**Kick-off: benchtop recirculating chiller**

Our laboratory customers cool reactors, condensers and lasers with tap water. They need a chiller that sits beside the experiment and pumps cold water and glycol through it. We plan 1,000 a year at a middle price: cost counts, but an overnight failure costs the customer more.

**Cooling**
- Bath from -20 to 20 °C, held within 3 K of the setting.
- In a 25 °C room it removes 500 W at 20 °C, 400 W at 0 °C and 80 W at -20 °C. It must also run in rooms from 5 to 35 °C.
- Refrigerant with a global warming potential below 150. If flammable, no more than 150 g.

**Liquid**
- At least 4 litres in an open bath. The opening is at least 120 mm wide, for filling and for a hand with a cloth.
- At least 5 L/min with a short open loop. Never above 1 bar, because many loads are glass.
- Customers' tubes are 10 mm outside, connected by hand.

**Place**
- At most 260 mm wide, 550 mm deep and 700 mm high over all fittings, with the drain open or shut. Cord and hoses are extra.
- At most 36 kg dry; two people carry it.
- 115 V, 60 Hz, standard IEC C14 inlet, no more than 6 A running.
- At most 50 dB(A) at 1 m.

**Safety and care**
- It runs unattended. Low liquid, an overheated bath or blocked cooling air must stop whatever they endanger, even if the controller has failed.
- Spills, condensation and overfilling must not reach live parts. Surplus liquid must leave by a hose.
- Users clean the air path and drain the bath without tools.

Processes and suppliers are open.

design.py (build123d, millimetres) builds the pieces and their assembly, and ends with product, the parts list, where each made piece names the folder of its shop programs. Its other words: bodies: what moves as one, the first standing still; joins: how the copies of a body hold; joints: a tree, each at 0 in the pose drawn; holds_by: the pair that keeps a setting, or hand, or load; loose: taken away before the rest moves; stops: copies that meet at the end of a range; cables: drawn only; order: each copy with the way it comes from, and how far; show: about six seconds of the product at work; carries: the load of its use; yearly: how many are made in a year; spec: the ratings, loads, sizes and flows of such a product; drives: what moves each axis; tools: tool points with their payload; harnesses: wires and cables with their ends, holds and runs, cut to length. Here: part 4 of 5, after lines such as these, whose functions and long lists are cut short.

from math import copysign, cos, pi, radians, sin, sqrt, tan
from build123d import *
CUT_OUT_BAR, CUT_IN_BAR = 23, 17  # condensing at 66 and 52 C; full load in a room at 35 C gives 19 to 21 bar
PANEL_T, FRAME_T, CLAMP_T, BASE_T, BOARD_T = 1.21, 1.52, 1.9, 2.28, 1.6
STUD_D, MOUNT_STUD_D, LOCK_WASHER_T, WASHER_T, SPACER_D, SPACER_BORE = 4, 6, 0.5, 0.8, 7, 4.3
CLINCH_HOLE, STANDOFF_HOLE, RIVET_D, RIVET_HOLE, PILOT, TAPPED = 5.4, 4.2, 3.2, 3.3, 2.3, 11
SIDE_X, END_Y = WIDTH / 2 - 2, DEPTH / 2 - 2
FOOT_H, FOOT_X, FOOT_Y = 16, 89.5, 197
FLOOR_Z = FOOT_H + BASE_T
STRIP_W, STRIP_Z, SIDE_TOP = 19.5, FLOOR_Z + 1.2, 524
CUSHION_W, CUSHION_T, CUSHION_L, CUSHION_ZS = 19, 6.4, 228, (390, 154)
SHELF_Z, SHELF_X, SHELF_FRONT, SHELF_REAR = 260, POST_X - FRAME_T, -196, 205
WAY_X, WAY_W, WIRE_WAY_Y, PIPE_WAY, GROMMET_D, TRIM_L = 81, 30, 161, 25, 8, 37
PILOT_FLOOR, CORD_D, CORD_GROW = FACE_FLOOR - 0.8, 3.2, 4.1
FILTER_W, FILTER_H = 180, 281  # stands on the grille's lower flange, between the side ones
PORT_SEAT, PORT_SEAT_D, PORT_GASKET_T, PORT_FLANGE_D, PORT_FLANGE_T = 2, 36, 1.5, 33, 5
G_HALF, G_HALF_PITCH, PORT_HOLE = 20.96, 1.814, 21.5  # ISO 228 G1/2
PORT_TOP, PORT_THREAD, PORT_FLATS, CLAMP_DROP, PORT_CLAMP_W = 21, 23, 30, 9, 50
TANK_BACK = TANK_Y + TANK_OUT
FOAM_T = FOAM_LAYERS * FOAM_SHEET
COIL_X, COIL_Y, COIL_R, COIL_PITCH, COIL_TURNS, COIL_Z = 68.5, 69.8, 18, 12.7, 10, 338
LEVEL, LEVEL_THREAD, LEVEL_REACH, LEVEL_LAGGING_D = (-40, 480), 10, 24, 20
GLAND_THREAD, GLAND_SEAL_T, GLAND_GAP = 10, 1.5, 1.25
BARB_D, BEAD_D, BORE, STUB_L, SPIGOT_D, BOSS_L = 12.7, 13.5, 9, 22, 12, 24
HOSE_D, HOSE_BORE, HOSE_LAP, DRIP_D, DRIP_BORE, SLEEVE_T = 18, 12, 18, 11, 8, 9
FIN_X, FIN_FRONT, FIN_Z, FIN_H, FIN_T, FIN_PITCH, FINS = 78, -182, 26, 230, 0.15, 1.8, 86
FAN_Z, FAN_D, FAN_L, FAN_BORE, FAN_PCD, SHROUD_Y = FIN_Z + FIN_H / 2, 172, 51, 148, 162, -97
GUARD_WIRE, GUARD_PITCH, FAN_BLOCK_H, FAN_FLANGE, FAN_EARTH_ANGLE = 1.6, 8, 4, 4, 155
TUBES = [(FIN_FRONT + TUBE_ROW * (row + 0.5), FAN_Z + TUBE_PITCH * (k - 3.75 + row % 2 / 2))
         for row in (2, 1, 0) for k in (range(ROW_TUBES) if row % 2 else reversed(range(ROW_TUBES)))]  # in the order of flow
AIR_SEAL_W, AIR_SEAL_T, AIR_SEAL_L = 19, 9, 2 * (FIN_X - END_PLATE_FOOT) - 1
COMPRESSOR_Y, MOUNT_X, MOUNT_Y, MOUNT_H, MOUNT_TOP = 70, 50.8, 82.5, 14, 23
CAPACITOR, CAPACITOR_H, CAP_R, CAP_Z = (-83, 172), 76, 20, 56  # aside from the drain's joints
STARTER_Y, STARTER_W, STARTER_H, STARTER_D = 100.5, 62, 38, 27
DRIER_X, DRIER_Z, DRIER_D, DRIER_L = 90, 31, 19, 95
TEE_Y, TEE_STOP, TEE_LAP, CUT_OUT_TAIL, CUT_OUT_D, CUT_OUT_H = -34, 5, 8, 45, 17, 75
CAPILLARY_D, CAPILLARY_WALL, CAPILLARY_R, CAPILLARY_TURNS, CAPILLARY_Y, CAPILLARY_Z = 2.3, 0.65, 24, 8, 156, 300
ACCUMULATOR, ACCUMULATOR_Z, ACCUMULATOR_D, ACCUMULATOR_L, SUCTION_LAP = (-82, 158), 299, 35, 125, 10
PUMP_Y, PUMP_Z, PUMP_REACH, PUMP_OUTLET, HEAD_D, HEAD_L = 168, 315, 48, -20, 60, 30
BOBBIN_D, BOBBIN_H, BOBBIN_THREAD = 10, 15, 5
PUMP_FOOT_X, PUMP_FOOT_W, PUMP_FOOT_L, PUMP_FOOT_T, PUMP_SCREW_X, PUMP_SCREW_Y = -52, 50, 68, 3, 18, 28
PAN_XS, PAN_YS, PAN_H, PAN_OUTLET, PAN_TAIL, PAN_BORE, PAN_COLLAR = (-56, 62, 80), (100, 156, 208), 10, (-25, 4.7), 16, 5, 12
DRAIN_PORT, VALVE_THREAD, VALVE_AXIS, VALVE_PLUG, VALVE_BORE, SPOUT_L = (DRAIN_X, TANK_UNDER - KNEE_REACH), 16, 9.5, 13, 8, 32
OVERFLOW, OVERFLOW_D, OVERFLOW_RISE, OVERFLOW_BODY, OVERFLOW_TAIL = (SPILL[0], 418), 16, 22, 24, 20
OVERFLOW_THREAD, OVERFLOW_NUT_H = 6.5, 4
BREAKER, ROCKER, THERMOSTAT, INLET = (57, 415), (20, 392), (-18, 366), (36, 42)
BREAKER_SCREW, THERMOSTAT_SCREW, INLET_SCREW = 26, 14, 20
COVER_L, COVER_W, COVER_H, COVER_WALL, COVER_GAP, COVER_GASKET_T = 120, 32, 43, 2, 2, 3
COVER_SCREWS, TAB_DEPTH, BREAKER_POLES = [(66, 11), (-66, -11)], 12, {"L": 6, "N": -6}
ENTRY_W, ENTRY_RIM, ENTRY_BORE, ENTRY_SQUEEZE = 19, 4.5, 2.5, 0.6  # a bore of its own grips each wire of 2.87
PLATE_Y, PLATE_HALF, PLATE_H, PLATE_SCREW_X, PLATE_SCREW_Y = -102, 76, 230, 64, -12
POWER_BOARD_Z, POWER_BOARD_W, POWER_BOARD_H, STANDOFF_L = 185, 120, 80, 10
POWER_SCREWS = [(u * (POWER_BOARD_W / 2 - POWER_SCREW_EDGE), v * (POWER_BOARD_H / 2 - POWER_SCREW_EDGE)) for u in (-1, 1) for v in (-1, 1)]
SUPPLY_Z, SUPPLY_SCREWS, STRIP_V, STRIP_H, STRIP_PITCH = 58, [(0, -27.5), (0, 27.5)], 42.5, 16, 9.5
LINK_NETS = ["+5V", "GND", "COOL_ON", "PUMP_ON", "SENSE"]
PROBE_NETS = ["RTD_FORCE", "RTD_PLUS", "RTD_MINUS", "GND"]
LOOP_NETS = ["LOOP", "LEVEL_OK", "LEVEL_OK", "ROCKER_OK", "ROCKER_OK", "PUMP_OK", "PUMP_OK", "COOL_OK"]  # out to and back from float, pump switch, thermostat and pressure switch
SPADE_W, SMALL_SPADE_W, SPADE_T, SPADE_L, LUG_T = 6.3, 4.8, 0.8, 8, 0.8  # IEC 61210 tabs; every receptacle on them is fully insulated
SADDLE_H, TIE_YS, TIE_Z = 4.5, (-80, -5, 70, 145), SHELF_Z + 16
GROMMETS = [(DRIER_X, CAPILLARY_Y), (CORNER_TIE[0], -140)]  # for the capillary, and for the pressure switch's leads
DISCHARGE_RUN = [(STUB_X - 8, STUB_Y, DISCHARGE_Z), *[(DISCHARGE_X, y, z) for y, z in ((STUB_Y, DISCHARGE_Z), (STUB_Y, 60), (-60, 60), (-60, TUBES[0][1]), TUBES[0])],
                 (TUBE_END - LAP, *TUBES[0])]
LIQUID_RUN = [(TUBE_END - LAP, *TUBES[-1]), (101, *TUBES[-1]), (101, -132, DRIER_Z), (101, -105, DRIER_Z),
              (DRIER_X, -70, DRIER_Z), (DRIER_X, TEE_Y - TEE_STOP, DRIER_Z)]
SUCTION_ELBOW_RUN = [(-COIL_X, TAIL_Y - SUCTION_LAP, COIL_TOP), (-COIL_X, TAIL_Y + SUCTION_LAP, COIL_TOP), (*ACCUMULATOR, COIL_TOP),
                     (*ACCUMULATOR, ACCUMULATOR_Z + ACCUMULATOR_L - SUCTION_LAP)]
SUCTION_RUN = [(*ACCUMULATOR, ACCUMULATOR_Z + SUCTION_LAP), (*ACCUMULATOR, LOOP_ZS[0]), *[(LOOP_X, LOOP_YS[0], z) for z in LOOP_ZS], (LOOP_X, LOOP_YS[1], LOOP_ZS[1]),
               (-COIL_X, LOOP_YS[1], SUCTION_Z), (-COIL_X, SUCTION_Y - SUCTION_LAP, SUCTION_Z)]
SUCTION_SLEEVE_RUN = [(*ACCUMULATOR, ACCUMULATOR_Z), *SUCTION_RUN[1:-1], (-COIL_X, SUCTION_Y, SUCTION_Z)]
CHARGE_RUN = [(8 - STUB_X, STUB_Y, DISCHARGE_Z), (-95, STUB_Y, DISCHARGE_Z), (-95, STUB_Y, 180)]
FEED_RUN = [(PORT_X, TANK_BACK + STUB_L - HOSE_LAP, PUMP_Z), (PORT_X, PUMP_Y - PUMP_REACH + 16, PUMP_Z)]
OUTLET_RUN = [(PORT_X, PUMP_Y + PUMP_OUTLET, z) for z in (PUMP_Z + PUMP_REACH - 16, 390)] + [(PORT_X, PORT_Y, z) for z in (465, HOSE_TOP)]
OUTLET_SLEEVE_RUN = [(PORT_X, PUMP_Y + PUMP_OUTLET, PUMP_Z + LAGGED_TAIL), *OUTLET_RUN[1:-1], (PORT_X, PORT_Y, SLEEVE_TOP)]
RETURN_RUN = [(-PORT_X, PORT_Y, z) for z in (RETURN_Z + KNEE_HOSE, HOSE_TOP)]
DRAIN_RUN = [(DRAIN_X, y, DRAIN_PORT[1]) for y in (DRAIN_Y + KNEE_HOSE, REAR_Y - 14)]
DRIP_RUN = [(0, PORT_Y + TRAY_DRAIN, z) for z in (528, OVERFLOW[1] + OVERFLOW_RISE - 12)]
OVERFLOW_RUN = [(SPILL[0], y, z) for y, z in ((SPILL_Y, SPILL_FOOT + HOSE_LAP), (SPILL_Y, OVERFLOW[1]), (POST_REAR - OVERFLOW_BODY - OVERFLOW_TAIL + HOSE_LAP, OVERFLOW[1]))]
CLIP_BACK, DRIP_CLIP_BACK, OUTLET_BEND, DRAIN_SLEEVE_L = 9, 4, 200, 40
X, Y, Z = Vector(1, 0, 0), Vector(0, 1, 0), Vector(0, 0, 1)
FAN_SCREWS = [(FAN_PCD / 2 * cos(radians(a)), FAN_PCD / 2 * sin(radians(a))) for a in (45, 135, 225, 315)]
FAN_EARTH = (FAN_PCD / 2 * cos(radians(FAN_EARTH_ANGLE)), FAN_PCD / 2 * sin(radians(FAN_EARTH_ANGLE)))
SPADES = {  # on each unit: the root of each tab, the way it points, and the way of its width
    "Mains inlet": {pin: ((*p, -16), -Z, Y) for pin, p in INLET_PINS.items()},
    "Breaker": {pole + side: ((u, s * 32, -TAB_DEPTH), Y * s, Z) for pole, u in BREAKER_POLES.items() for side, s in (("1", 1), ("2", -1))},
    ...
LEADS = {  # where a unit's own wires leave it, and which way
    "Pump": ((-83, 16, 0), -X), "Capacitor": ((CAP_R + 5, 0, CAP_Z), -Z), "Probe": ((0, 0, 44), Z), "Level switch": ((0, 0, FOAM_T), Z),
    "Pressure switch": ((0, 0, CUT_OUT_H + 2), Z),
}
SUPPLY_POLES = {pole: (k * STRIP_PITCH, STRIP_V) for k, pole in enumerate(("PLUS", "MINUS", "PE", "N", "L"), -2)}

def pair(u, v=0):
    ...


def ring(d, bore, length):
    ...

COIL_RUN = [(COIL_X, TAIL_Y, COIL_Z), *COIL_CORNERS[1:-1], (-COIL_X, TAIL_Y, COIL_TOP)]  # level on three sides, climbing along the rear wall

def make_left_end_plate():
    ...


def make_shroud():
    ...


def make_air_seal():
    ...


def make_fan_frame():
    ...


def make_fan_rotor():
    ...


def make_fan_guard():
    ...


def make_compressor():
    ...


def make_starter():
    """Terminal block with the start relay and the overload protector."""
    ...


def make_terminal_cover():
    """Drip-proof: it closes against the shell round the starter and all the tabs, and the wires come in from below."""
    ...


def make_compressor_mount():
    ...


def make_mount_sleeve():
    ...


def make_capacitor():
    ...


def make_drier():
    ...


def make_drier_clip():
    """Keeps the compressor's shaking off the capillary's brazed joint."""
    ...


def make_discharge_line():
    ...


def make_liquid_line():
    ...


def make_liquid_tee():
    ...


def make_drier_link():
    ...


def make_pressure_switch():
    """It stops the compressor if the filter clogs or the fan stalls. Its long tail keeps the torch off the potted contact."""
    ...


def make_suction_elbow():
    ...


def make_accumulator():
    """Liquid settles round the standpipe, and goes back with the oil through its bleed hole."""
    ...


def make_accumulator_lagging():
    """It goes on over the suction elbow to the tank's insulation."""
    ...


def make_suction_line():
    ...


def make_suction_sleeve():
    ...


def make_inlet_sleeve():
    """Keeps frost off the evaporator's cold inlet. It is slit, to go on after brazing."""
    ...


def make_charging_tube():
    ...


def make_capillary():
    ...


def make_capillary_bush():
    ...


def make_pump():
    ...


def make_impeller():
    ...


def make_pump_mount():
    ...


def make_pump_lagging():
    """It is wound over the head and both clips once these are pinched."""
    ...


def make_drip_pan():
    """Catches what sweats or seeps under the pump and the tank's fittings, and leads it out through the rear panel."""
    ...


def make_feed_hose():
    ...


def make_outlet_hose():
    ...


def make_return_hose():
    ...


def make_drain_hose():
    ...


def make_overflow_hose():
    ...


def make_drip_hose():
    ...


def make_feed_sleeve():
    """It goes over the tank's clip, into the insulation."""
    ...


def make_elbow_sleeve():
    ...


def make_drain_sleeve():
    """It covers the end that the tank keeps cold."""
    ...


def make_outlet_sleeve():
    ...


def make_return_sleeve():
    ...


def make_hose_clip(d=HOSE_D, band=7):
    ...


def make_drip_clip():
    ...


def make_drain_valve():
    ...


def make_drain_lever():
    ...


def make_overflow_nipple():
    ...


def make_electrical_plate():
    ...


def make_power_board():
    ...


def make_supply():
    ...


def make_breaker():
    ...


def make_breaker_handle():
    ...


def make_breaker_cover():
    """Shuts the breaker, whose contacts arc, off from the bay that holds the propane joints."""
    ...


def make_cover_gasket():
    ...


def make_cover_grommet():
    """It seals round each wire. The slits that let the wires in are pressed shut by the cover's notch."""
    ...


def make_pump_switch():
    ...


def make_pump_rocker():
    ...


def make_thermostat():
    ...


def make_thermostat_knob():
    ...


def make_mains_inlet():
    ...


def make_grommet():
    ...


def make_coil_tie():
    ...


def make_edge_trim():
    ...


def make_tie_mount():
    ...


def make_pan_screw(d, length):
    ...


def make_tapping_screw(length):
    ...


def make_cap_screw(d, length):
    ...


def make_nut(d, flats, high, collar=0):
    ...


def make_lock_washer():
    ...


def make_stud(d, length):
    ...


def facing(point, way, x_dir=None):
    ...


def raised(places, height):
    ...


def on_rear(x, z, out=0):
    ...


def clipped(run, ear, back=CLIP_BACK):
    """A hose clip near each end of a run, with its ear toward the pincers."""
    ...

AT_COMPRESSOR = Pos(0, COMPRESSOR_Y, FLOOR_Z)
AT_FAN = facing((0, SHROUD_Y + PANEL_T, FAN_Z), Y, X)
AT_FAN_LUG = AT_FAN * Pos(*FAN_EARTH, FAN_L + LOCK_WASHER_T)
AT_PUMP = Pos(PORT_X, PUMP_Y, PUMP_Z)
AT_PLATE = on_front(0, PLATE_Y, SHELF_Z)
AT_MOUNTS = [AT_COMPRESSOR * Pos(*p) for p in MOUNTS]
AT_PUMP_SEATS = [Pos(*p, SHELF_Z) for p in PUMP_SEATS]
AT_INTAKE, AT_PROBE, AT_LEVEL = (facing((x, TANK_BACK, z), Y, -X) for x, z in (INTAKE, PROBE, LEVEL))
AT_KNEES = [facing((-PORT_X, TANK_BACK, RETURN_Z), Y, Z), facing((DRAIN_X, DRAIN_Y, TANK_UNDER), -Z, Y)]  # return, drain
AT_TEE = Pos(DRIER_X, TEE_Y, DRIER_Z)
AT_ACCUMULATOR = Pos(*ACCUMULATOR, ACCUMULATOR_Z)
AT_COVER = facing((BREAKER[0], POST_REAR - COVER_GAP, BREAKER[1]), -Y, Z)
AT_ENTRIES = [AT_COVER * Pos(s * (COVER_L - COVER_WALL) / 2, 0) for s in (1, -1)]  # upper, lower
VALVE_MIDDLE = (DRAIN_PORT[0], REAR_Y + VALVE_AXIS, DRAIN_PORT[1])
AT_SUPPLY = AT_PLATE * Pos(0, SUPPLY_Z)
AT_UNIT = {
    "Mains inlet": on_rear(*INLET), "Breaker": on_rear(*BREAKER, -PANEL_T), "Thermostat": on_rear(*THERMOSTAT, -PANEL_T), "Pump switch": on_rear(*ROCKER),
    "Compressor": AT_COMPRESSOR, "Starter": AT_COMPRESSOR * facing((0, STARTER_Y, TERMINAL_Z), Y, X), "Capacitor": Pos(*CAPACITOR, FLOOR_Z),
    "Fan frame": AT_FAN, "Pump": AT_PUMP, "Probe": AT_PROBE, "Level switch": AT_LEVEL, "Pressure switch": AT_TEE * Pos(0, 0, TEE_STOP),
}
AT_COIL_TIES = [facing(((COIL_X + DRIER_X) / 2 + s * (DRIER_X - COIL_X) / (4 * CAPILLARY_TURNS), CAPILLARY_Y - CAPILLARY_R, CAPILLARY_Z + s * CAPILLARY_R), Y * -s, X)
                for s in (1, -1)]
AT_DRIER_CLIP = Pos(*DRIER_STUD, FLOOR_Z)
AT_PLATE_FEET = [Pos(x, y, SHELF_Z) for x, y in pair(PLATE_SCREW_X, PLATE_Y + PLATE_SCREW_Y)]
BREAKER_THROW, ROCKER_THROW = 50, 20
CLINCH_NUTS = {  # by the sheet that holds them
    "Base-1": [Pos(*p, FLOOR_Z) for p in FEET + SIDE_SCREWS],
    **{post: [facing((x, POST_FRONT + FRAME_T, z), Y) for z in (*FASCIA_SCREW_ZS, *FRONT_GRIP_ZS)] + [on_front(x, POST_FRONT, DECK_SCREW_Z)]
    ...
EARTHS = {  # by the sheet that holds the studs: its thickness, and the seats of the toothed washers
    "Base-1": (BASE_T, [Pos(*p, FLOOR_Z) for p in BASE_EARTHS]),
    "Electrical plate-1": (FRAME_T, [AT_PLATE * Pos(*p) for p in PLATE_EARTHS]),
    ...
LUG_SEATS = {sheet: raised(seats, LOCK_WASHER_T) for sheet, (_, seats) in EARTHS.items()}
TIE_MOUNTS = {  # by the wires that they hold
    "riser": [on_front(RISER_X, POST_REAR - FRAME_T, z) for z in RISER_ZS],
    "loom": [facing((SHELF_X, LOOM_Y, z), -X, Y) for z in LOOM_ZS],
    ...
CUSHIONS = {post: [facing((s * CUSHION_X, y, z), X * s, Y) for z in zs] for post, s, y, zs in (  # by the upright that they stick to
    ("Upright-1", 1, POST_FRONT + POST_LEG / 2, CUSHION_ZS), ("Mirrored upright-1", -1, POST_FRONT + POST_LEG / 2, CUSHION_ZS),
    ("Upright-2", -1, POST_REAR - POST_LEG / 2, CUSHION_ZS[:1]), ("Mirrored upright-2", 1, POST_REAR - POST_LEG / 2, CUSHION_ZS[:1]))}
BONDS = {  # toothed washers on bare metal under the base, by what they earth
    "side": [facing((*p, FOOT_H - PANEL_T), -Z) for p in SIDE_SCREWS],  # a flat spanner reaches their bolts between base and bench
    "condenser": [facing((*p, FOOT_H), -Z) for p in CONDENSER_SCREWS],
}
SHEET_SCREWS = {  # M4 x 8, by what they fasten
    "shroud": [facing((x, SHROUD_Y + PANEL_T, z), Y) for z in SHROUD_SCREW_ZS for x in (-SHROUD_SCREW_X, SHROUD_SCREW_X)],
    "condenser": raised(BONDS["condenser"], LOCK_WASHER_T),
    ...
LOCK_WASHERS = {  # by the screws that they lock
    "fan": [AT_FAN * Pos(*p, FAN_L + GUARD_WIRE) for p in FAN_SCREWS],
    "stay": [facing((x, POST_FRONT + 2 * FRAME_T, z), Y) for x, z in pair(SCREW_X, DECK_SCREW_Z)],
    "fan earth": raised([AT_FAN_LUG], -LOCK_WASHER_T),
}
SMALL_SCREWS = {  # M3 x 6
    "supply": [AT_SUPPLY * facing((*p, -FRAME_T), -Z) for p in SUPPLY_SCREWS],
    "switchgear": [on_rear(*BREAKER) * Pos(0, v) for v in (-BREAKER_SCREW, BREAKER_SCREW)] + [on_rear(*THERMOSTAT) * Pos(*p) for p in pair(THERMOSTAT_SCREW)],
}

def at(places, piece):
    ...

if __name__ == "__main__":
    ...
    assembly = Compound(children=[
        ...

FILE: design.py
        Pos(-FIN_X, SHROUD_Y, FLOOR_Z) * make_left_end_plate(),  # Left end plate-1
        Pos(0, SHROUD_Y, FAN_Z) * make_shroud(),  # Shroud-1
        Pos(0, SHROUD_Y - AIR_SEAL_W / 2, FIN_Z - 0.2 - AIR_SEAL_T) * make_air_seal(),  # Air seal-1
        AT_FAN * make_fan_frame(),  # Fan frame-1
        AT_FAN * make_fan_rotor(),  # Fan rotor-1
        AT_FAN * Pos(0, 0, FAN_L) * make_fan_guard(),  # Fan guard-1
        *at([AT_FAN * Pos(*p, FAN_FLANGE) for p in FAN_SCREWS], ring(SPACER_D, SPACER_BORE, FAN_L - 2 * FAN_FLANGE)),  # Fan spacer
        *at(raised(LOCK_WASHERS["fan"], LOCK_WASHER_T), make_cap_screw(4, 60)),  # Fan screw
        AT_COMPRESSOR * make_compressor(),  # Compressor-1
        AT_UNIT["Starter"] * make_starter(),  # Starter-1
        AT_UNIT["Starter"] * make_terminal_cover(),  # Terminal cover-1
        *at(raised(AT_MOUNTS, -BASE_T), make_stud(MOUNT_STUD_D, 35)),  # Mount stud
        *at(AT_MOUNTS, make_compressor_mount()),  # Compressor mount
        *at(AT_MOUNTS, make_mount_sleeve()),  # Mount sleeve
        *at(raised(AT_MOUNTS, MOUNT_TOP), ring(18, 6.4, 1.6)),  # Mount washer
        *at(raised(AT_MOUNTS, MOUNT_TOP + 1.6), make_nut(MOUNT_STUD_D, 10, 5.2, 1.8)),  # Mount nut
        AT_UNIT["Capacitor"] * make_capacitor(),  # Capacitor-1
        facing((*CAPACITOR, FOOT_H), -Z) * make_nut(8, 13, 4),  # Capacitor nut-1
        Pos(DISCHARGE_RUN[0]) * make_discharge_line(),  # Discharge line-1
        Pos(LIQUID_RUN[0]) * make_liquid_line(),  # Liquid line-1
        AT_TEE * make_liquid_tee(),  # Liquid tee-1
        AT_TEE * facing(Y * TEE_STOP, Y) * make_drier_link(),  # Drier link-1
        AT_UNIT["Pressure switch"] * make_pressure_switch(),  # Pressure switch-1
        facing((DRIER_X, 0, DRIER_Z), Y) * make_drier(),  # Drier-1
        AT_DRIER_CLIP * make_drier_clip(),  # Drier clip-1
        Pos(COIL_X, CAPILLARY_Y, CAPILLARY_Z) * make_capillary(),  # Capillary-1
        *at([Pos(*p, SHELF_Z) for p in GROMMETS], make_grommet()),  # Grommet
        *at(AT_COIL_TIES, make_coil_tie()),  # Coil tie
        facing(COIL_RUN[0], Y) * make_capillary_bush(),  # Capillary bush-1
        Pos(SUCTION_ELBOW_RUN[0]) * make_suction_elbow(),  # Suction elbow-1
        AT_ACCUMULATOR * make_accumulator(),  # Accumulator-1
        AT_ACCUMULATOR * make_accumulator_lagging(),  # Accumulator lagging-1
        Pos(SUCTION_RUN[0]) * make_suction_line(),  # Suction line-1
        Pos(SUCTION_SLEEVE_RUN[0]) * make_suction_sleeve(),  # Suction sleeve-1
        facing((COIL_X, TANK_BACK + FOAM_T, COIL_Z), Y) * make_inlet_sleeve(),  # Inlet sleeve-1
        Pos(CHARGE_RUN[0]) * make_charging_tube(),  # Charging tube-1

        AT_PUMP * make_pump(),  # Pump-1
        AT_PUMP * Rot(0, 90, 0) * make_impeller(),  # Impeller-1
        AT_PUMP * make_pump_lagging(),  # Pump lagging-1
        facing((0, PUMP_Y, SHELF_Z + PAN_H), -Z, X) * make_drip_pan(),  # Drip pan-1
        *at(AT_PUMP_SEATS, make_pump_mount()),  # Pump mount
        *at(raised(AT_PUMP_SEATS, BOBBIN_H + PUMP_FOOT_T), ring(8, 4.3, LOCK_WASHER_T)),  # Pump washer
        *at(raised(AT_PUMP_SEATS, BOBBIN_H + PUMP_FOOT_T + LOCK_WASHER_T), make_cap_screw(4, 8)),  # Pump screw
        Pos(FEED_RUN[0]) * make_feed_hose(),  # Feed hose-1
        Pos(OUTLET_RUN[0]) * make_outlet_hose(),  # Outlet hose-1
        Pos(RETURN_RUN[0]) * make_return_hose(),  # Return hose-1
        Pos(DRAIN_RUN[0]) * make_drain_hose(),  # Drain hose-1
        Pos(OVERFLOW_RUN[0]) * make_overflow_hose(),  # Overflow hose-1
        Pos(DRIP_RUN[0]) * make_drip_hose(),  # Drip hose-1
        Pos(OUTLET_SLEEVE_RUN[0]) * make_outlet_sleeve(),  # Outlet sleeve-1
        Pos(RETURN_RUN[0]) * make_return_sleeve(),  # Return sleeve-1
        AT_INTAKE * make_feed_sleeve(),  # Feed sleeve-1
        facing(DRAIN_RUN[0], Y) * make_drain_sleeve(),  # Drain sleeve-1
        *at(raised(AT_KNEES, FOAM_T), make_elbow_sleeve()),  # Elbow sleeve
        *at([p for run, ear in ((FEED_RUN, X), (OUTLET_RUN, Y), (RETURN_RUN, Y), (DRAIN_RUN, -X), (OVERFLOW_RUN, X)) for p in clipped(run, ear)], make_hose_clip()),  # Hose clip
        *at(clipped(DRIP_RUN, -Y, DRIP_CLIP_BACK), make_drip_clip()),  # Drip clip
        on_rear(*DRAIN_PORT) * make_drain_valve(),  # Drain valve-1
        Pos(VALVE_MIDDLE) * Rot(0, 0, 180) * make_drain_lever(),  # Drain lever-1
        on_rear(*DRAIN_PORT, -PANEL_T - 8) * make_nut(VALVE_THREAD, 24, 8),  # Drain nut-1
        on_rear(*OVERFLOW, -PANEL_T) * make_overflow_nipple(),  # Overflow nipple-1
        on_rear(*OVERFLOW) * make_nut(OVERFLOW_D, 22, OVERFLOW_NUT_H),  # Overflow nut-1

        Pos(0, PLATE_Y, SHELF_Z) * make_electrical_plate(),  # Electrical plate-1
        *at(raised(LOCK_WASHERS["stay"], LOCK_WASHER_T), make_cap_screw(4, 8)),  # Stay screw
        *at(raised(AT_PLATE_FEET, -FRAME_T) + raised([AT_DRIER_CLIP], -BASE_T), make_stud(STUD_D, 12)),  # Stud
        *at(raised([*AT_PLATE_FEET, AT_DRIER_CLIP], FRAME_T), ring(9, 4.3, WASHER_T)),  # Stud washer
        *at(raised([*AT_PLATE_FEET, AT_DRIER_CLIP], FRAME_T + WASHER_T), make_nut(STUD_D, 7, 3.2, 1.8)),  # Stud nut
        *at([AT_PLATE * Pos(x, POWER_BOARD_Z + v, -FRAME_T) for x, v in POWER_SCREWS], ring(STANDOFF_HOLE, 3, STANDOFF_L)),  # Standoff
        AT_PLATE * Pos(0, POWER_BOARD_Z, STANDOFF_L - FRAME_T) * make_power_board(),  # Power board-1
        *at([AT_PLATE * Pos(x, POWER_BOARD_Z + v, STANDOFF_L - FRAME_T + BOARD_T) for x, v in POWER_SCREWS], make_cap_screw(3, 6)),  # Board screw
        AT_SUPPLY * make_supply(),  # Supply-1
        AT_UNIT["Breaker"] * make_breaker(),  # Breaker-1
        AT_UNIT["Breaker"] * Rot(-BREAKER_THROW / 2, 0, 0) * make_breaker_handle(),  # Breaker handle-1
        AT_COVER * make_breaker_cover(),  # Breaker cover-1
        AT_COVER * Pos(0, 0, -COVER_GAP) * make_cover_gasket(),  # Cover gasket-1
        *at(AT_ENTRIES, make_cover_grommet()),  # Cover grommet
        *at([AT_COVER * facing((*p, -COVER_GAP - PANEL_T), -Z) for p in COVER_SCREWS], make_tapping_screw(8)),  # Cover screw
        AT_UNIT["Starter"] * Pos(0, 0, STARTER_D + COVER_WALL) * make_tapping_screw(8),  # Cover screw-3
        AT_UNIT["Pump switch"] * make_pump_switch(),  # Pump switch-1
        on_rear(*ROCKER, 0.5) * Rot(-ROCKER_THROW / 2, 0, 0) * make_pump_rocker(),  # Pump rocker-1
        AT_UNIT["Thermostat"] * make_thermostat(),  # Thermostat-1
        AT_UNIT["Thermostat"] * make_thermostat_knob(),  # Thermostat knob-1
        AT_UNIT["Mains inlet"] * make_mains_inlet(),  # Mains inlet-1
        *at([on_rear(*INLET, 3) * Pos(*p) for p in pair(INLET_SCREW)], make_pan_screw(3, 8)),  # Inlet screw
        *at([on_rear(*INLET, -PANEL_T - 2.4) * Pos(*p) for p in pair(INLET_SCREW)], make_nut(3, 5.5, 2.4)),  # Inlet nut
        *at([place for t, seats in EARTHS.values() for place in raised(seats, -t)], make_stud(STUD_D, 10)),  # Earth stud
        *at(raised(sum(LUG_SEATS.values(), []), -LOCK_WASHER_T), make_lock_washer()),  # Earth washer
        *at(raised(sum(LUG_SEATS.values(), []), LUG_T), make_nut(STUD_D, 7, 3.2)),  # Earth nut
        *at(TIE_MOUNTS, make_tie_mount()),  # Tie mount
        Pos(WAY_X + WAY_W / 2, SHELF_REAR - 1, SHELF_Z - FRAME_T / 2) * make_edge_trim(),  # Edge trim-1
    ])


# ---------------------------------------------------------------- product

def copies(piece, last, first=1):
    return [f"{piece}-{k}" for k in range(first, last + 1)]


def numbered(piece, groups):
    """The copies' names in each group of places."""
    names = iter(copies(piece, sum(map(len, groups.values()))))
    return {key: [next(names) for _ in places] for key, places in groups.items()}


def put(what, way=None, travel=20, **more):
    return {"put": [what] if isinstance(what, str) else what, **({"from": tuple(way), "travel": travel} if way else {}), **more}


def group(name, *steps):
    return {"group": name, "steps": list(steps)}


def nutted(sheet):
    """Steps that press a sheet's clinch nuts and earth studs in, and put a toothed washer on each stud."""
    steps = [put(sheet), *[put(nut, Plane(place).z_dir, 5) for nut, place in zip(NUTS.get(sheet, ()), CLINCH_NUTS.get(sheet, ()))]]
    if sheet in STUDS:
        up = Plane(LUG_SEATS[sheet][0]).z_dir
        steps += [put(STUDS[sheet], -up), put([stud.replace("stud", "washer") for stud in STUDS[sheet]], up, 45)]
    return steps


def stuck(sheet):
    """Steps that stick a sheet's tie mounts on."""
    return [put(TIES[wires], Plane(TIE_MOUNTS[wires][0]).z_dir, 35) for wires, holder in TIED_TO.items() if holder == sheet]


def earthed(sheet, k, *away):
    """The step that puts the nut on an earth stud, over its lug."""
    lift = Plane(LUG_SEATS[sheet][k]).z_dir * 10
    return put(STUDS[sheet][k].replace("stud", "nut"), path=[tuple(move) for move in (lift, *away)])


def swung_in(panel, s):
    """A side panel's top goes up under the deck's skirt, then its hook swings under the base."""
    return put(panel, turn={"at": (s * (SIDE_X - PANEL_T), 0, SIDE_TOP), "axis": (0, -s, 0), "angle": 3}, path=[(0, 0, -10), (s * 40, 0, 0)])


def made(material, finish, *names, **more):
    return {name: {"folder": name.lower().replace(" ", "_"), "material": material, "finish": finish, **more} for name in names}


def bought(name, material, finish, grams, **more):
    return {"bought": name, "material": material, "finish": finish, "grams": grams, **more}


def thread(male, d, pitch, z0, z1, at=(0, 0)):
    return {"male": male, "d": d, "pitch": pitch, "from": [*at, z0], "to": [*at, z1]}


def hinge(name, at, axis, **more):
    return {"name": name, "type": "hinge", "on": "cabinet", "moves": name, "at": at, "axis": tuple(axis), **more}


NUTS, SCREWS, SMALL = numbered("Clinch nut", CLINCH_NUTS), numbered("Sheet screw", SHEET_SCREWS), numbered("Small screw", SMALL_SCREWS)
STUDS, TIES, PADS = numbered("Earth stud", LUG_SEATS), numbered("Tie mount", TIE_MOUNTS), numbered("Panel cushion", CUSHIONS)
LOCKS, BONDING = numbered("Lock washer", LOCK_WASHERS), numbered("Bonding washer", BONDS)
TIED_TO = {"riser": "Mirrored upright-2", "loom": "Mirrored upright-2", "switch": "Upright-2", "fan": "Shelf-1", "sensor": "Shelf-1",
           "cutout": "Shelf-1", "corner": "Shelf-1", "drop": "Shroud-1", "mains": "Electrical plate-1", "signal": "Electrical plate-1", "panel": "Rear panel-1"}
POSTS = copies("Upright", 2) + copies("Mirrored upright", 2)
HAIRPINS, RETURN_BENDS = copies("Hairpin", len(TUBES) // 2), copies("Return bend", len(TUBES) // 2 - 1)
INSULATION = {side: [f"{side} insulation-{k}" for k in outward]
              for side, outward in (("Floor", (2, 1)), ("Front", (1, 2)), ("Rear", (2, 1)), ("Right", (1, 2)), ("Left", (2, 1)))}
STAINLESS, WHITE, BLUE = "stainless steel 304", "#f6f6f6 paint", "#0096dc"
COMPRESSOR = "hermetic reciprocating compressor R290 1/2 hp 115 V 60 Hz 450 W with sealed start relay and overload protector"
FAN = "axial fan 172 x 51 with ball-bearing motor 115 V 30 W 2800 rpm"
PUMP = "magnetic-drive vortex pump with brushless motor 24 V 30 W, 6 L/min, 0.9 bar"
ELBOW = "push-in swivel elbow G1/2 female for 10 mm tube"
BREAKER_UNIT = "two-pole circuit breaker with leakage trip 115 V 8 A, motor delay, panel mount"
ROCKER_UNIT = "rocker switch 21 x 15, 24 V 6 A"
THERMOSTAT_UNIT = "over-temperature capillary thermostat 0 to 60 C, 115 V 16 A"
LEVEL_UNIT = "angled stainless float switch M10 x 1 with sealed reed contact and leads, 24 V 0.5 A"
VALVE_UNIT = "bulkhead angle drain valve M16 x 1.5, quarter turn, with two tails for 12 mm hose"
HOSE, SLEEVE, LAGGING = "silicone hose 12 x 18", "slit closed-cell foam pipe insulation", "self-adhesive closed-cell insulating tape 50 x 3"


# ---------------------------------------------------------------- wiring

def spot(place, point=(0, 0, 0)):
    return tuple(round(v, 2) for v in Plane(place).from_local_coords(point))


def heading(place, way):
    return spot(Rot(*place.orientation), way)


def socket(board, ref, **more):
    return {"board": f"{board} board-1", "ref": ref, **more}


def pushed_on(unit, *pins, size=SPADE_W):
    place, tabs = AT_UNIT[unit], SPADES[unit]
    roots = {pin: Vector(tabs[pin][0]) + tabs[pin][1] for pin in pins}
    return {"on": f"{unit}-1", "by": f"spade {size}", "at": spot(place, sum(roots.values(), Vector()) / len(pins)),
            "out": heading(place, tabs[pins[0]][1]), "pins": {pin: spot(place, root) for pin, root in roots.items()}}


def own_lead(unit):
    mouth, way = LEADS[unit]
    return {"on": f"{unit}-1", "by": "lead", "at": spot(AT_UNIT[unit], mouth), "out": heading(AT_UNIT[unit], way)}


def forks(*poles):
    seats = {pole: Vector(*SUPPLY_POLES[pole], STRIP_H) for pole in poles}
    return {"on": "Supply-1", "by": "fork M3.5", "at": spot(AT_SUPPLY, sum(seats.values(), Vector()) / len(poles)), "out": (0, 0, 1), "row": (0, -1, 0),
            "pins": {pole: spot(AT_SUPPLY, seat) for pole, seat in seats.items()}}


def lug(sheet, k, out):
    seat = LUG_SEATS[sheet][k]
    return {"on": STUDS[sheet][k], "by": "ring M4", "at": spot(seat), "out": tuple(out), "row": heading(seat, Z)}


def on_mounts(wires, along, bundle):
    return {f"{wires}{k}": {"tie": mount, "at": spot(place, (0, 0, SADDLE_H + bundle / 2)), "along": tuple(along)}
            for k, (mount, place) in enumerate(zip(TIES[wires], TIE_MOUNTS[wires]), 1)}


def on_shelf(side, bundle):
    return {f"shelf{k}": {"tie": "Shelf-1", "at": (side * (SHELF_X - FRAME_T - bundle / 2), y, TIE_Z), "along": (0, 1, 0)} for k, y in enumerate(TIE_YS, 1)}


def breakout(wires, up, bundle):
    """Where the branches meet, near the first tie mount."""
    x, y, z = spot(TIE_MOUNTS[wires][0], (0, 0, SADDLE_H + bundle / 2))
    return {"fork": {"at": (x, y, z + up), "along": (0, 0, 1)}}


def sealed(k):
    """Where line and neutral go through their bores in a grommet of the breaker's cover."""
    grommet = f"Cover grommet-{k}"
    return {f"entry{pole}": {"by": grommet, "at": spot(AT_ENTRIES[k - 1], (0, u, TAB_DEPTH - COVER_GAP)), "along": (0, 0, 1), "after": grommet}
            for pole, u in BREAKER_POLES.items()}


def on_breaker(side):
    return {f"breaker{pole}": {**pushed_on("Breaker", f"{pole}{side}"), "after": IN_CABINET} for pole in BREAKER_POLES}


def lead(name, after, a, way, b, wires, **more):
    """A harness with no branch. Each wire is net, pin, pin, size and amps."""
    return {"name": name, "after": after, "ends": {"a": a, "b": b}, "runs": [["a", *way, "b"]],
            "wires": [[net, f"a.{first}", f"b.{second}", size, amps] for net, first, second, size, amps in wires], **more}


LIVE, NEUTRAL, SWITCHED, EARTH = (f"AWG16 {colour}" for colour in ("brown", "blue", "black", "green-yellow"))  # 9.6 A in a bundle, behind the 8 A breaker
ALONG_SHELF = ["shelf1", 77, "shelf2", 77, "shelf3", 77, "shelf4"]
ON_BENCH, REAR_OPEN, IN_CABINET = SMALL["supply"][0], "Return sleeve-1", "Drip clip-1"
HARNESSES = [
    {"name": "Mains riser", "after": IN_CABINET,
     "ends": {"inlet": pushed_on("Mains inlet", "L", "N"), **on_breaker(1),
              "base": lug("Base-1", 1, X), "panel": lug("Rear panel-1", 0, X), "deck": lug("Deck rear bracket-1", 0, X)},
     "holds": {**breakout("riser", -18, 7), **on_mounts("riser", Z, 7), **sealed(1)},
     "runs": [["inlet", 90, (50, 168, 48), (78, 186, 60), "fork", 18, "riser1", 97, "riser2", 127, "riser3", 122, "riser4"],
              ["riser4", 115, (84, 188, 484), (66, 187, 502), "entryL", 14, "breakerL"], ["riser4", 90, (85, 194, 478), (74, 194, 493), "entryN", 14, "breakerN"],
              ["base", 75, (94, 195, 38), "fork"], ["riser2", 60, (83, 198, 226), "panel"], ["riser4", 110, (84, 199, 488), (62, 201, 503), "deck"]],
     "wires": [["LINE", "inlet.L", "breakerL.L1", LIVE, 4.8], ["NEUTRAL", "inlet.N", "breakerN.N1", NEUTRAL, 4.8],
               ["PE", "base.1", "panel.1", EARTH], ["PE", "base.1", "deck.1", EARTH]]},
    {"name": "Mains loom", "after": REAR_OPEN,
     "ends": {"mains": socket("Power", "J1", keyed="white housing"), "cooling": socket("Power", "J2", keyed="red housing"),
              **on_breaker(2), "starter": pushed_on("Starter", "L", "N", "FL", "FN"), "fan": pushed_on("Fan frame", "L", "N", size=SMALL_SPADE_W),
              "base": lug("Base-1", 2, Y), "plate": lug("Electrical plate-1", 0, -Z)},
     "holds": {**breakout("mains", 14, 7.8), **on_mounts("mains", Z, 7.8), **on_shelf(1, 7.8), **on_mounts("loom", Z, 7.8), **on_mounts("fan", Y, 5.8), **sealed(2)},
     "runs": [["mains", 95, (56, -142, 405), "fork", 14, "mains1", 110, (70, -115, 308), (94, -112, 283), *ALONG_SHELF,
               125, (96, 172, 274), (88, 184, 259), (93, 188, 230), "loom2", 62, "loom1", 130, "base"],
              ["cooling", 135, (62, -152, 430), "fork"], ["plate", 25, "fork"], ["loom1", 140, (82, 184, 98), (52, 184, 70), (28, 186, 68), "starter"],
              ["fan", 76, "fan1", 87, "fan2", 150, (30, 158, 246), (84, 178, 222), "loom2"], ["shelf4", 65, (99, 178, 280), "loom3"],
              ["loom3", 85, (88, 188, 320), (60, 195, 330), "entryL", 14, "breakerL"], ["loom3", 75, (92, 190, 326), (70, 196, 338), "entryN", 14, "breakerN"]],
     "wires": [["AC_L", "breakerL.L2", "mains.1", LIVE, 4.8], ["AC_N", "breakerN.N2", "mains.2", NEUTRAL, 4.8],
               ["AC_N", "cooling.1", "starter.N", NEUTRAL, 4.5], ["AC_COOL", "cooling.2", "starter.L", SWITCHED, 4.5], ["PE", "base.1", "plate.1", EARTH],
               ["AC_COOL", "starter.FL", "fan.L", SWITCHED, 0.3], ["AC_N", "starter.FN", "fan.N", NEUTRAL, 0.3]]},
    {"name": "Pump and probe loom", "after": IN_CABINET,
     "ends": {"drive": socket("Power", "J5"), "loop": socket("Power", "J7", fitted_in_place=True), "input": socket("Display", "J2"), "pump": own_lead("Pump"),
              "float": own_lead("Level switch"), "rocker": pushed_on("Pump switch", "1", "2", size=SMALL_SPADE_W), "thermostat": pushed_on("Thermostat", "C", "NC"),
              "pressure": own_lead("Pressure switch"), "probe": own_lead("Probe")},
     "holds": {**breakout("signal", 14, 7), **on_mounts("signal", Z, 7), **on_shelf(-1, 7.4), **on_mounts("switch", Z, 4.6), **on_mounts("sensor", X, 3.2),
               **on_mounts("panel", X, 3.2), **on_mounts("cutout", X, 3.2), **on_mounts("corner", Y, 3.2), **on_mounts("drop", Z, 3.2),
               "grommet": {"by": "Grommet-2", "at": (*GROMMETS[1], SHELF_Z - FRAME_T / 2), "along": (0, 0, 1)}},
     "runs": [["drive", 85, (-56, -133, 400), "fork", 14, "signal1", 110, (-70, -115, 308), (-94, -112, 283), *ALONG_SHELF, 105, (-98, 180, 286), (-80, 192, 308), "pump"],
              ["loop", 110, (-62, -138, 415), "fork"], ["input", 118, (-50, -150, 392), "fork"],
              ["shelf3", 65, (-99, 106, 272), "sensor1", 100, (-54, 124, 276), (-24, 141, 297), "probe"],
              ["shelf4", 80, (-100, 180, 288), "switch1", 51, "switch2", 81, "switch3", 145, (-92, 170, 488), (-68, 118, 494), (-50, 108, 486), "float"],
              ["signal1", 100, (-70, -126, 308), "grommet", 47, (-89, -132, 247), "corner1", 65, (-80, -82, 252), "cutout2", 107, "cutout1",
               55, (77, -82, 243), "drop1", 135, (90, -70, 185), (92, -38, 150), "pressure"],
              ["switch1", 80, (-88, 194, 358), "thermostat"], ["switch2", 80, (-88, 196, 396), "panel1", 85, (-12, 186, 397), (8, 172, 393), "rocker"]],
     "wires": [*[[net, f"loop.{k}", pin, f"AWG22 {colour}", 0.1] for k, (net, pin, colour) in enumerate(zip(
         LOOP_NETS, ("float.1", "float.2", "rocker.1", "rocker.2", "thermostat.C", "thermostat.NC", "pressure.1", "pressure.2"),
         ("orange", "yellow", "yellow", "white", "white", "grey", "grey", "violet")), 1)],
               ["+24V", "drive.2", "pump.1", "AWG22 red", 1.25], ["PUMP_RETURN", "drive.1", "pump.2", "AWG22 black", 1.25]],
     "cables": [{"kind": "4x0.14 screened PTFE cable", "d": 3, "from": "input", "to": "probe",
                 "cores": [[net, str(k), str(k), colour, 0.005] for k, (net, colour) in enumerate(zip(PROBE_NETS, ("red", "red", "white", "black")), 1)]}]},  # the last is the screen's drain
    lead("Display link", IN_CABINET, socket("Power", "J6"), [90, (-38, -160, 442)], socket("Display", "J1"),
         [(net, k, k, f"AWG24 {colour}", 0.15) for k, (net, colour) in enumerate(zip(LINK_NETS, ("red", "black", "yellow", "white", "grey")), 1)]),
    lead("Supply input", ON_BENCH, forks("L", "N"), [65, (22, -138, 395)], socket("Power", "J3", keyed="blue housing"),
         [("AC_FUSED", "L", 1, LIVE, 0.6), ("AC_N", "N", 2, NEUTRAL, 0.6)]),
    lead("Supply output", ON_BENCH, forks("PLUS", "MINUS"), [60, (-22, -138, 395)], socket("Power", "J4"),
         [("+24V_IN", "PLUS", 1, "AWG20 red", 1.5), ("GND", "MINUS", 2, "AWG20 black", 1.5)]),

    lead("Fan earth", LOCKS["fan earth"][0], {"on": "Fan frame-1", "by": "ring M4", "at": spot(AT_FAN_LUG), "out": (-0.6, 0, -0.8), "row": (0, 1, 0)},
         [95, (-90, -41, 75), (-92, -42, 36)], lug("Base-1", 4, Y), [("PE", 1, 1, EARTH, 0)]),
    lead("Capacitor lead", "Starter-1", own_lead("Capacitor"), [90, (-50, 176, 56), (-28, 184, 60)], pushed_on("Starter", "C1", "C2"),
         [("START", 1, "C1", SWITCHED, 4.2), ("START_WINDING", 2, "C2", SWITCHED, 4.2)]),
    lead("Inlet earth", IN_CABINET, pushed_on("Mains inlet", "PE"), [62, (50, 175, 36)], lug("Base-1", 0, Y), [("PE", "PE", 1, EARTH, 0)]),
    lead("Compressor earth", "Starter-1", pushed_on("Compressor", "PE"), [110, (0, 194, 90), (4, 196, 40)], lug("Base-1", 3, X), [("PE", "PE", 1, EARTH, 0)]),
    lead("Supply earth", ON_BENCH, forks("PE"), [38], lug("Electrical plate-1", 1, -X), [("PE", "PE", 1, EARTH, 0)]),
    lead("Fascia earth", IN_CABINET, lug("Fascia-1", 0, X), [85, (52, -180, 300), (50, -164, 275)], lug("Shelf-1", 0, -X), [("PE", 1, 1, EARTH, 0)]),
]

product = {
    "name": "Benchtop recirculating chiller",
    "yearly": 1000,
    "pieces": {
        **made("steel DC01", WHITE, "Base", "Right panel", "Left panel", "Rear panel", "Grille"),
        **made("steel DC01", BLUE + " paint", "Fascia"),
        **made("galvanised steel DX51D", "zinc steel", "Upright", "Mirrored upright", "Shelf", "Front rail", "Right bezel clamp", "Left bezel clamp",
               "Right end plate", "Left end plate", "Shroud", "Electrical plate"),
        **made(STAINLESS, "stainless steel", "Deck", "Deck front bracket", "Deck rear bracket", "Lid plate", "Port clamp",
               "Tank wall", "Tank floor", "Tank rim", "Tank stub", "Tank elbow", "Overflow pipe", "Bulb pocket", "Drain flange", "Evaporator", "Coil clip", "Grip bow", "Grip foot"),
        **made(STAINLESS, "stainless steel", "Bulkhead",
               threads=[thread(True, G_HALF, G_HALF_PITCH, PORT_TOP, PORT_FLANGE_T + 3), thread(True, G_HALF, G_HALF_PITCH, -PORT_THREAD, -6)]),
        **made(STAINLESS, "stainless steel", "Tank post", threads=[thread(False, 5, 0.8, 0, 11)]),
        **made(STAINLESS, "stainless steel", "Probe boss", threads=[thread(False, 12, 1.5, BOSS_L, BOSS_L - 11)]),
        **made("ABS", "#2b2b2e plastic", "Lid cover"),
        **made("bakelite", "#2b2b2e plastic", "Lid handle"),
        **made("ABS", "#0c0e14 plastic", "Port tray", "Drip pan"),
        **made("ABS V0", "dark grey plastic", "Breaker cover"),
        **made("ABS V0", BLUE + " plastic", "Bezel"),
        **made("PET", "white plastic", "Overlay"),
        **made("PET", "clear", "Key spacer", "Membrane"),
        **made("silicone", "white plastic", "Port gasket"),
        **made("foam", "black rubber", "Tank gasket", "Cover gasket", "Lid plug", *(f"{side} insulation" for side in INSULATION)),
        **made("aluminium 3003-H14", "aluminium", "Fin pack"),
        **made("copper", "copper", "Return bend", "Discharge line", "Liquid line", "Drier link", "Suction elbow", "Suction line", "Capillary"),
        **made("copper", "copper", "Hairpin", "Charging tube", set=True),
        **made("brass CW617N", "brass", "Capillary bush"),
        **made("FR4", "green plastic", "Display board", "Power board"),

        "Compressor": bought(COMPRESSOR, "steel", "black paint", 11600),
        "Starter": bought(COMPRESSOR, "PBT-GF30 V0", "black plastic", 120),
        "Terminal cover": bought("drip-proof terminal cover, supplied with the compressor", "PBT-GF30 V0", "black plastic", 35),
        "Compressor mount": bought("compressor mounting grommet 28 x 22", "rubber EPDM", "black rubber", 10),
        "Mount sleeve": bought("spacer sleeve 9 x 6.4 x 23", "steel", "zinc steel", 6),
        "Mount washer": bought("large washer DIN 9021 6.4 x 18", "steel", "zinc steel", 3),
        "Capacitor": bought("motor start capacitor 190 uF 165 V with M8 stud, drip-proof end cap and leads", "PP V0", "black plastic", 95, threads=[thread(True, 8, 1.25, 0, -10)]),
        "Drier": bought("spun copper filter drier 19 x 95, 15 g of molecular sieve", "copper", "copper", 30),
        "Liquid tee": bought("wrought copper refrigeration tee with three sockets for tube of 6.35", "copper", "copper", 6),
        "Pressure switch": bought(f"high-pressure switch for R290, opens at {CUT_OUT_BAR} bar and closes at {CUT_IN_BAR}, with braze tail, sealed contact and leads, 24 V 1 A",
                                  "copper", "copper", 32),
        "Accumulator": bought(f"spun copper suction accumulator {ACCUMULATOR_D} x {ACCUMULATOR_L} with standpipe and oil bleed", "copper", "copper", 125),
        "Fan frame": bought(FAN, "aluminium", "black paint", 720, threads=[thread(False, STUD_D, 0.7, FAN_L, FAN_L - FAN_FLANGE, FAN_EARTH)]),
        "Fan rotor": bought(FAN, "PBT-GF30 V0", "black plastic", 280),
        "Fan guard": bought("welded wire finger guard 172", "steel", "chrome", 40),
        "Pump": bought(PUMP, "PPS-GF40", "black plastic", 640),
        "Impeller": bought(PUMP, "PPS-GF40", "dark grey plastic", 60),
        "Elbow base": bought(ELBOW, "brass", "chrome", 38, threads=[thread(False, G_HALF, G_HALF_PITCH, 0, 12)]),
        "Elbow": bought(ELBOW, "brass", "chrome", 42),
        "Thread tape": bought("PTFE thread sealing tape", "PTFE", "white plastic", 0.5),
        "Port nut": bought("locknut G1/2, 26 across flats", "brass", "chrome", 12, threads=[thread(False, G_HALF, G_HALF_PITCH, 0, 6)]),
        **{name: bought(HOSE, "silicone", "#e4e4dc plastic", grams) for name, grams in (("Feed hose", 9), ("Outlet hose", 27), ("Return hose", 13), ("Drain hose", 26), ("Overflow hose", 18))},
        "Drip hose": bought("silicone hose 8 x 11", "silicone", "#e4e4dc plastic", 5),
        **{f"{name} sleeve": bought(f"{SLEEVE} {bore} x {SLEEVE_T}", "foam", "black rubber", grams) for name, bore, grams in (
            ("Outlet", 18, 8), ("Return", 18, 4), ("Feed", 18, 3), ("Drain", 18, 2), ("Elbow", 16, 4), ("Suction", 10, 17), ("Inlet", 8, 1))},
        **{f"{name} lagging": bought(LAGGING, "foam", "black rubber", grams) for name, grams in (("Pump", 10), ("Accumulator", 13), ("Port", 8), ("Probe", 1), ("Level", 0.3))},
        "Pump mount": bought(f"rubber bobbin mount {BOBBIN_D} x {BOBBIN_H}, M4 male and female, 40 Shore A", "rubber NR", "black rubber", 4,
                             threads=[thread(True, 4, 0.7, 0, -BOBBIN_THREAD), thread(False, 4, 0.7, BOBBIN_H, BOBBIN_H - BOBBIN_THREAD)]),
        "Pump washer": bought("small washer ISO 7092 4.3 x 8", STAINLESS, "stainless steel", 0.15),
        "Level switch": bought(LEVEL_UNIT, STAINLESS, "stainless steel", 32, threads=[thread(True, LEVEL_THREAD, 1, -2, 10)]),
        "Float": bought(LEVEL_UNIT, STAINLESS, "stainless steel", 4.3),
        "Level seal": bought("sealing washer 10 x 16 x 1.5", "rubber EPDM", "black rubber", 0.2),
        "Pocket plug": bought("slit plug for a bulb pocket of 6.5", "silicone", "white plastic", 1),
        "Cover grommet": bought(f"split slide-in sealing grommet {ENTRY_W} with two holes of {ENTRY_BORE} for a wall of {COVER_WALL}", "rubber NBR", "black rubber", 1.7),
        "Hose clip": bought("single-ear hose clip 19", STAINLESS, "stainless steel", 3),
        "Drip clip": bought("single-ear hose clip 12", STAINLESS, "stainless steel", 1),
        "Drain valve": bought(VALVE_UNIT, STAINLESS, "stainless steel", 62, threads=[thread(True, VALVE_THREAD, 1.5, 0, -12)]),
        "Drain lever": bought(VALVE_UNIT, STAINLESS, "stainless steel", 18),
        "Overflow nipple": bought("bulkhead hose tee M16 x 1 with two tails for 12 mm hose and a branch for 8 mm", "brass", "chrome", 62,
                                  threads=[thread(True, OVERFLOW_D, 1, 0, OVERFLOW_THREAD)]),
        "Overflow nut": bought("locknut M16 x 1, 22 across flats", "brass", "chrome", 7, threads=[thread(False, OVERFLOW_D, 1, 0, OVERFLOW_NUT_H)]),
        "Probe gland": bought("compression gland M12 x 1.5 for a 6 mm sheath", STAINLESS, "stainless steel", 24, threads=[thread(True, 12, 1.5, 0, -GLAND_THREAD)]),
        "Gland seal": bought("sealing washer 12 x 16.5 x 1.5", "rubber EPDM", "black rubber", 0.2),
        "Probe": bought("Pt100 temperature probe, sheath 6 x 74", STAINLESS, "stainless steel", 14),
        "Air filter": bought(f"washable mesh air filter {FILTER_W} x {FILTER_H} in a frame", "PVC", "black plastic", 50),
        "Filter magnet": bought("self-adhesive magnet strip 8 x 1", "ferrite magnet", "black plastic", 8),
        "Magnet catch": bought("pot magnet 13 with M4 stud, 12 N", "steel", "zinc steel", 20, threads=[thread(True, 4, 0.7, 0, -6)]),
        "Foot": bought("rubber foot 24 x 16 with steel washer", "rubber", "black rubber", 7),
        "Grommet": bought("grommet 8 x 2.3", "rubber", "black rubber", 0.4),
        "Coil tie": bought("nylon tie 2.5 x 100", "PA6", "white plastic", 0.2),
        "Tie mount": bought("self-adhesive tie mount 19 x 19", "PA6", "white plastic", 0.9),
        "Edge trim": bought("clip-on edge trim for sheet of 1.5", "PVC", "black plastic", 0.8),
        **{name: bought("toothed lock washer DIN 6797 A 4.3", "spring steel", "zinc steel", 0.1) for name in ("Earth washer", "Bonding washer", "Lock washer")},
        "Fan spacer": bought("spacer sleeve 7 x 4.3 x 43", "aluminium", "aluminium", 3),
        "Grip spacer": bought("spacer sleeve 9 x 4.3 x 23", "aluminium", "aluminium", 3),
        **{name: bought(f"hexalobular pan-head tapping screw 2.9 x {length}, T10", STAINLESS, "stainless steel", grams, threads=[thread(True, 2.9, -1.1, 0, -length)])
           for name, length, grams in (("Handle screw", 16, 1), ("Bezel screw", 9.5, 0.7), ("Display screw", 8, 0.6), ("Cover screw", 8, 0.6))},
        "Air seal": bought(f"self-adhesive foam tape {AIR_SEAL_W} x {AIR_SEAL_T}", "foam", "black rubber", 2),
        "Bezel seal": bought(f"EPDM sponge cord {CORD_D}", "foam", "black rubber", 2),
        "Panel cushion": bought(f"self-adhesive foam tape {CUSHION_W} x {CUSHION_T}", "foam", "black rubber", 2),
        "Drier clip": bought("rubber-lined P-clip 19 x 12", "steel", "zinc steel", 9),
        "Display": bought("segment LCD 69 x 47 with blue backlight 5 V 0.3 W", "glass", "#4a72f5 plastic", 30),
        "Supply": bought("enclosed power supply 115 V to 24 V 50 W, 99 x 82 x 30", "aluminium", "aluminium", 230,
                         threads=[thread(False, 3, 0.5, 0, 6, p) for p in SUPPLY_SCREWS]),
        "Breaker": bought(BREAKER_UNIT, "PBT-GF30 V0", "black plastic", 140, threads=[thread(False, 3, 0.5, 0, -7, p[::-1]) for p in pair(BREAKER_SCREW)]),
        "Breaker handle": bought(BREAKER_UNIT, "PBT-GF30 V0", "white plastic", 3),
        "Pump switch": bought(ROCKER_UNIT, "PA6 V0", "black plastic", 4),
        "Pump rocker": bought(ROCKER_UNIT, "PA6 V0", "black plastic", 1),
        "Thermostat": bought(THERMOSTAT_UNIT, "PBT-GF30 V0", "light grey plastic", 60, threads=[thread(False, 3, 0.5, 0, -7, p) for p in pair(THERMOSTAT_SCREW)]),
        "Thermostat knob": bought(THERMOSTAT_UNIT, "PA6", "black plastic", 5),
        "Thermostat bulb": bought(THERMOSTAT_UNIT, STAINLESS, "stainless steel", 12),
        "Mains inlet": bought("appliance inlet IEC 60320 C14, 115 V 10 A", "PA6 V0", "black plastic", 12),
        **{name: {"bought": size} for name, size in {
            "Base rivet": "RIVET 3.2x3.8", "Shelf rivet": "RIVET 3.2x3.04", "Clinch nut": "CLINCH M4", "Standoff": "STANDOFF M3x10",
            "Foot screw": "ISO7045 M4x12", "Sheet screw": "ISO7045 M4x8", "Small screw": "ISO7045 M3x6", "Inlet screw": "ISO7045 M3x8",
            "Tank screw": "ISO7045 M5x10", "Fan screw": "ISO4762 M4x60", "Pump screw": "ISO4762 M4x8", "Deck bolt": "ISO4017 M4x6",
            "Side bolt": "ISO4017 M4x8", "Stay screw": "ISO4762 M4x8", "Board screw": "ISO4762 M3x6",
            "Front grip screw": "ISO7045 M4x35", "Rear grip screw": "ISO7045 M4x12",
            "Mount stud": "STUD M6x35", "Earth stud": "STUD M4x10", "Earth nut": "ISO4032 M4",
            "Stud": "STUD M4x12", "Stud washer": "ISO7089 M4", "Stud nut": "ISO10511 M4", "Inlet nut": "ISO4032 M3",
            "Mount nut": "ISO7040 M6", "Capacitor nut": "ISO4035 M8", "Drain nut": "ISO4035 M16x1.5", "Level nut": "ISO4035 M10x1"}.items()},
    },
    "bodies": {
        "cabinet": ["Base-1"], "fan": ["Fan rotor-1"], "pump": ["Impeller-1"],
        "lid": ["Lid plate-1", "Lid cover-1", "Lid handle-1", "Lid plug-1", *copies("Handle screw", 2)],
        "grille": ["Grille-1", "Air filter-1", *copies("Filter magnet", 2)], "outlet elbow": ["Elbow-1"], "return elbow": ["Elbow-2"],
        "breaker": ["Breaker handle-1"], "pump switch": ["Pump rocker-1"], "limit knob": ["Thermostat knob-1"], "drain": ["Drain lever-1"], "float": ["Float-1"],
    },
    "joins": [
        *[[nut, sheet, "press"] for sheet, nuts in NUTS.items() for nut in nuts],
        *[[stud, "Base-1", "press"] for stud in (*copies("Mount stud", 4), "Stud-3")],
        *[[stud, "Shelf-1", "press"] for stud in copies("Stud", 2)],
        *[[stud, sheet, "press"] for sheet, studs in STUDS.items() for stud in studs],
        *[[mount, sheet, "glue"] for wires, sheet in TIED_TO.items() for mount in TIES[wires]], ["Edge trim-1", "Shelf-1", "clamp"],
        *[[cushion, post, "glue"] for post, cushions in PADS.items() for cushion in cushions], ["Drier clip-1", "Drier-1", "clamp"],
        *[[tie, "Capillary-1", "tie"] for tie in copies("Coil tie", 2)],
        *[[standoff, "Electrical plate-1", "press"] for standoff in copies("Standoff", 4)],
        # spot welds
        ["Deck front bracket-1", "Deck-1", "weld"], ["Deck rear bracket-1", "Deck-1", "weld"],
        # TIG welds
        *[[piece, "Tank floor-1", "weld"] for piece in
          ("Tank wall-1", "Evaporator-1", "Drain flange-1", "Tank rim-1", "Tank stub-1", "Probe boss-1", "Overflow pipe-1", *copies("Tank elbow", 2), *copies("Tank post", 4))],
        *[[f"Tank stub-{k + 1}", f"Tank elbow-{k}", "weld"] for k in (1, 2)],
        ["Tank rim-1", "Tank wall-1", "weld"], ["Bulb pocket-1", "Tank wall-1", "weld"], ["Coil clip-1", "Evaporator-1", "weld"],
        *[[f"Grip foot-{2 * k + j}", f"Grip bow-{k + 1}", "weld"] for k in (0, 1) for j in (1, 2)],
        # not crimped from outside: the hairpins are expanded into the fins' collars and the end plates
        *[[hairpin, piece, "crimp"] for hairpin in HAIRPINS for piece in ("Fin pack-1", "Right end plate-1", "Left end plate-1")],
        # not soft solder: these are silver-brazed by torch
        *[[bend, hairpin, "solder"] for k, bend in enumerate(RETURN_BENDS) for hairpin in HAIRPINS[k:k + 2]],
        *[[a, b, "solder"] for line in ((HAIRPINS[-1], "Liquid line-1", "Liquid tee-1", "Drier link-1", "Drier-1", "Capillary-1", "Capillary bush-1", "Evaporator-1",
                                         "Suction elbow-1", "Accumulator-1", "Suction line-1", "Compressor-1", "Discharge line-1", HAIRPINS[0]),
                                        ("Charging tube-1", "Compressor-1"), ("Pressure switch-1", "Liquid tee-1")) for a, b in zip(line, line[1:])],
        *[[a, b, "glue"] for side, sheets in INSULATION.items() for a, b in zip(sheets, ["Tank floor-1" if side in ("Floor", "Rear") else "Tank wall-1", *sheets])],
        ["Tank gasket-1", "Deck-1", "glue"],
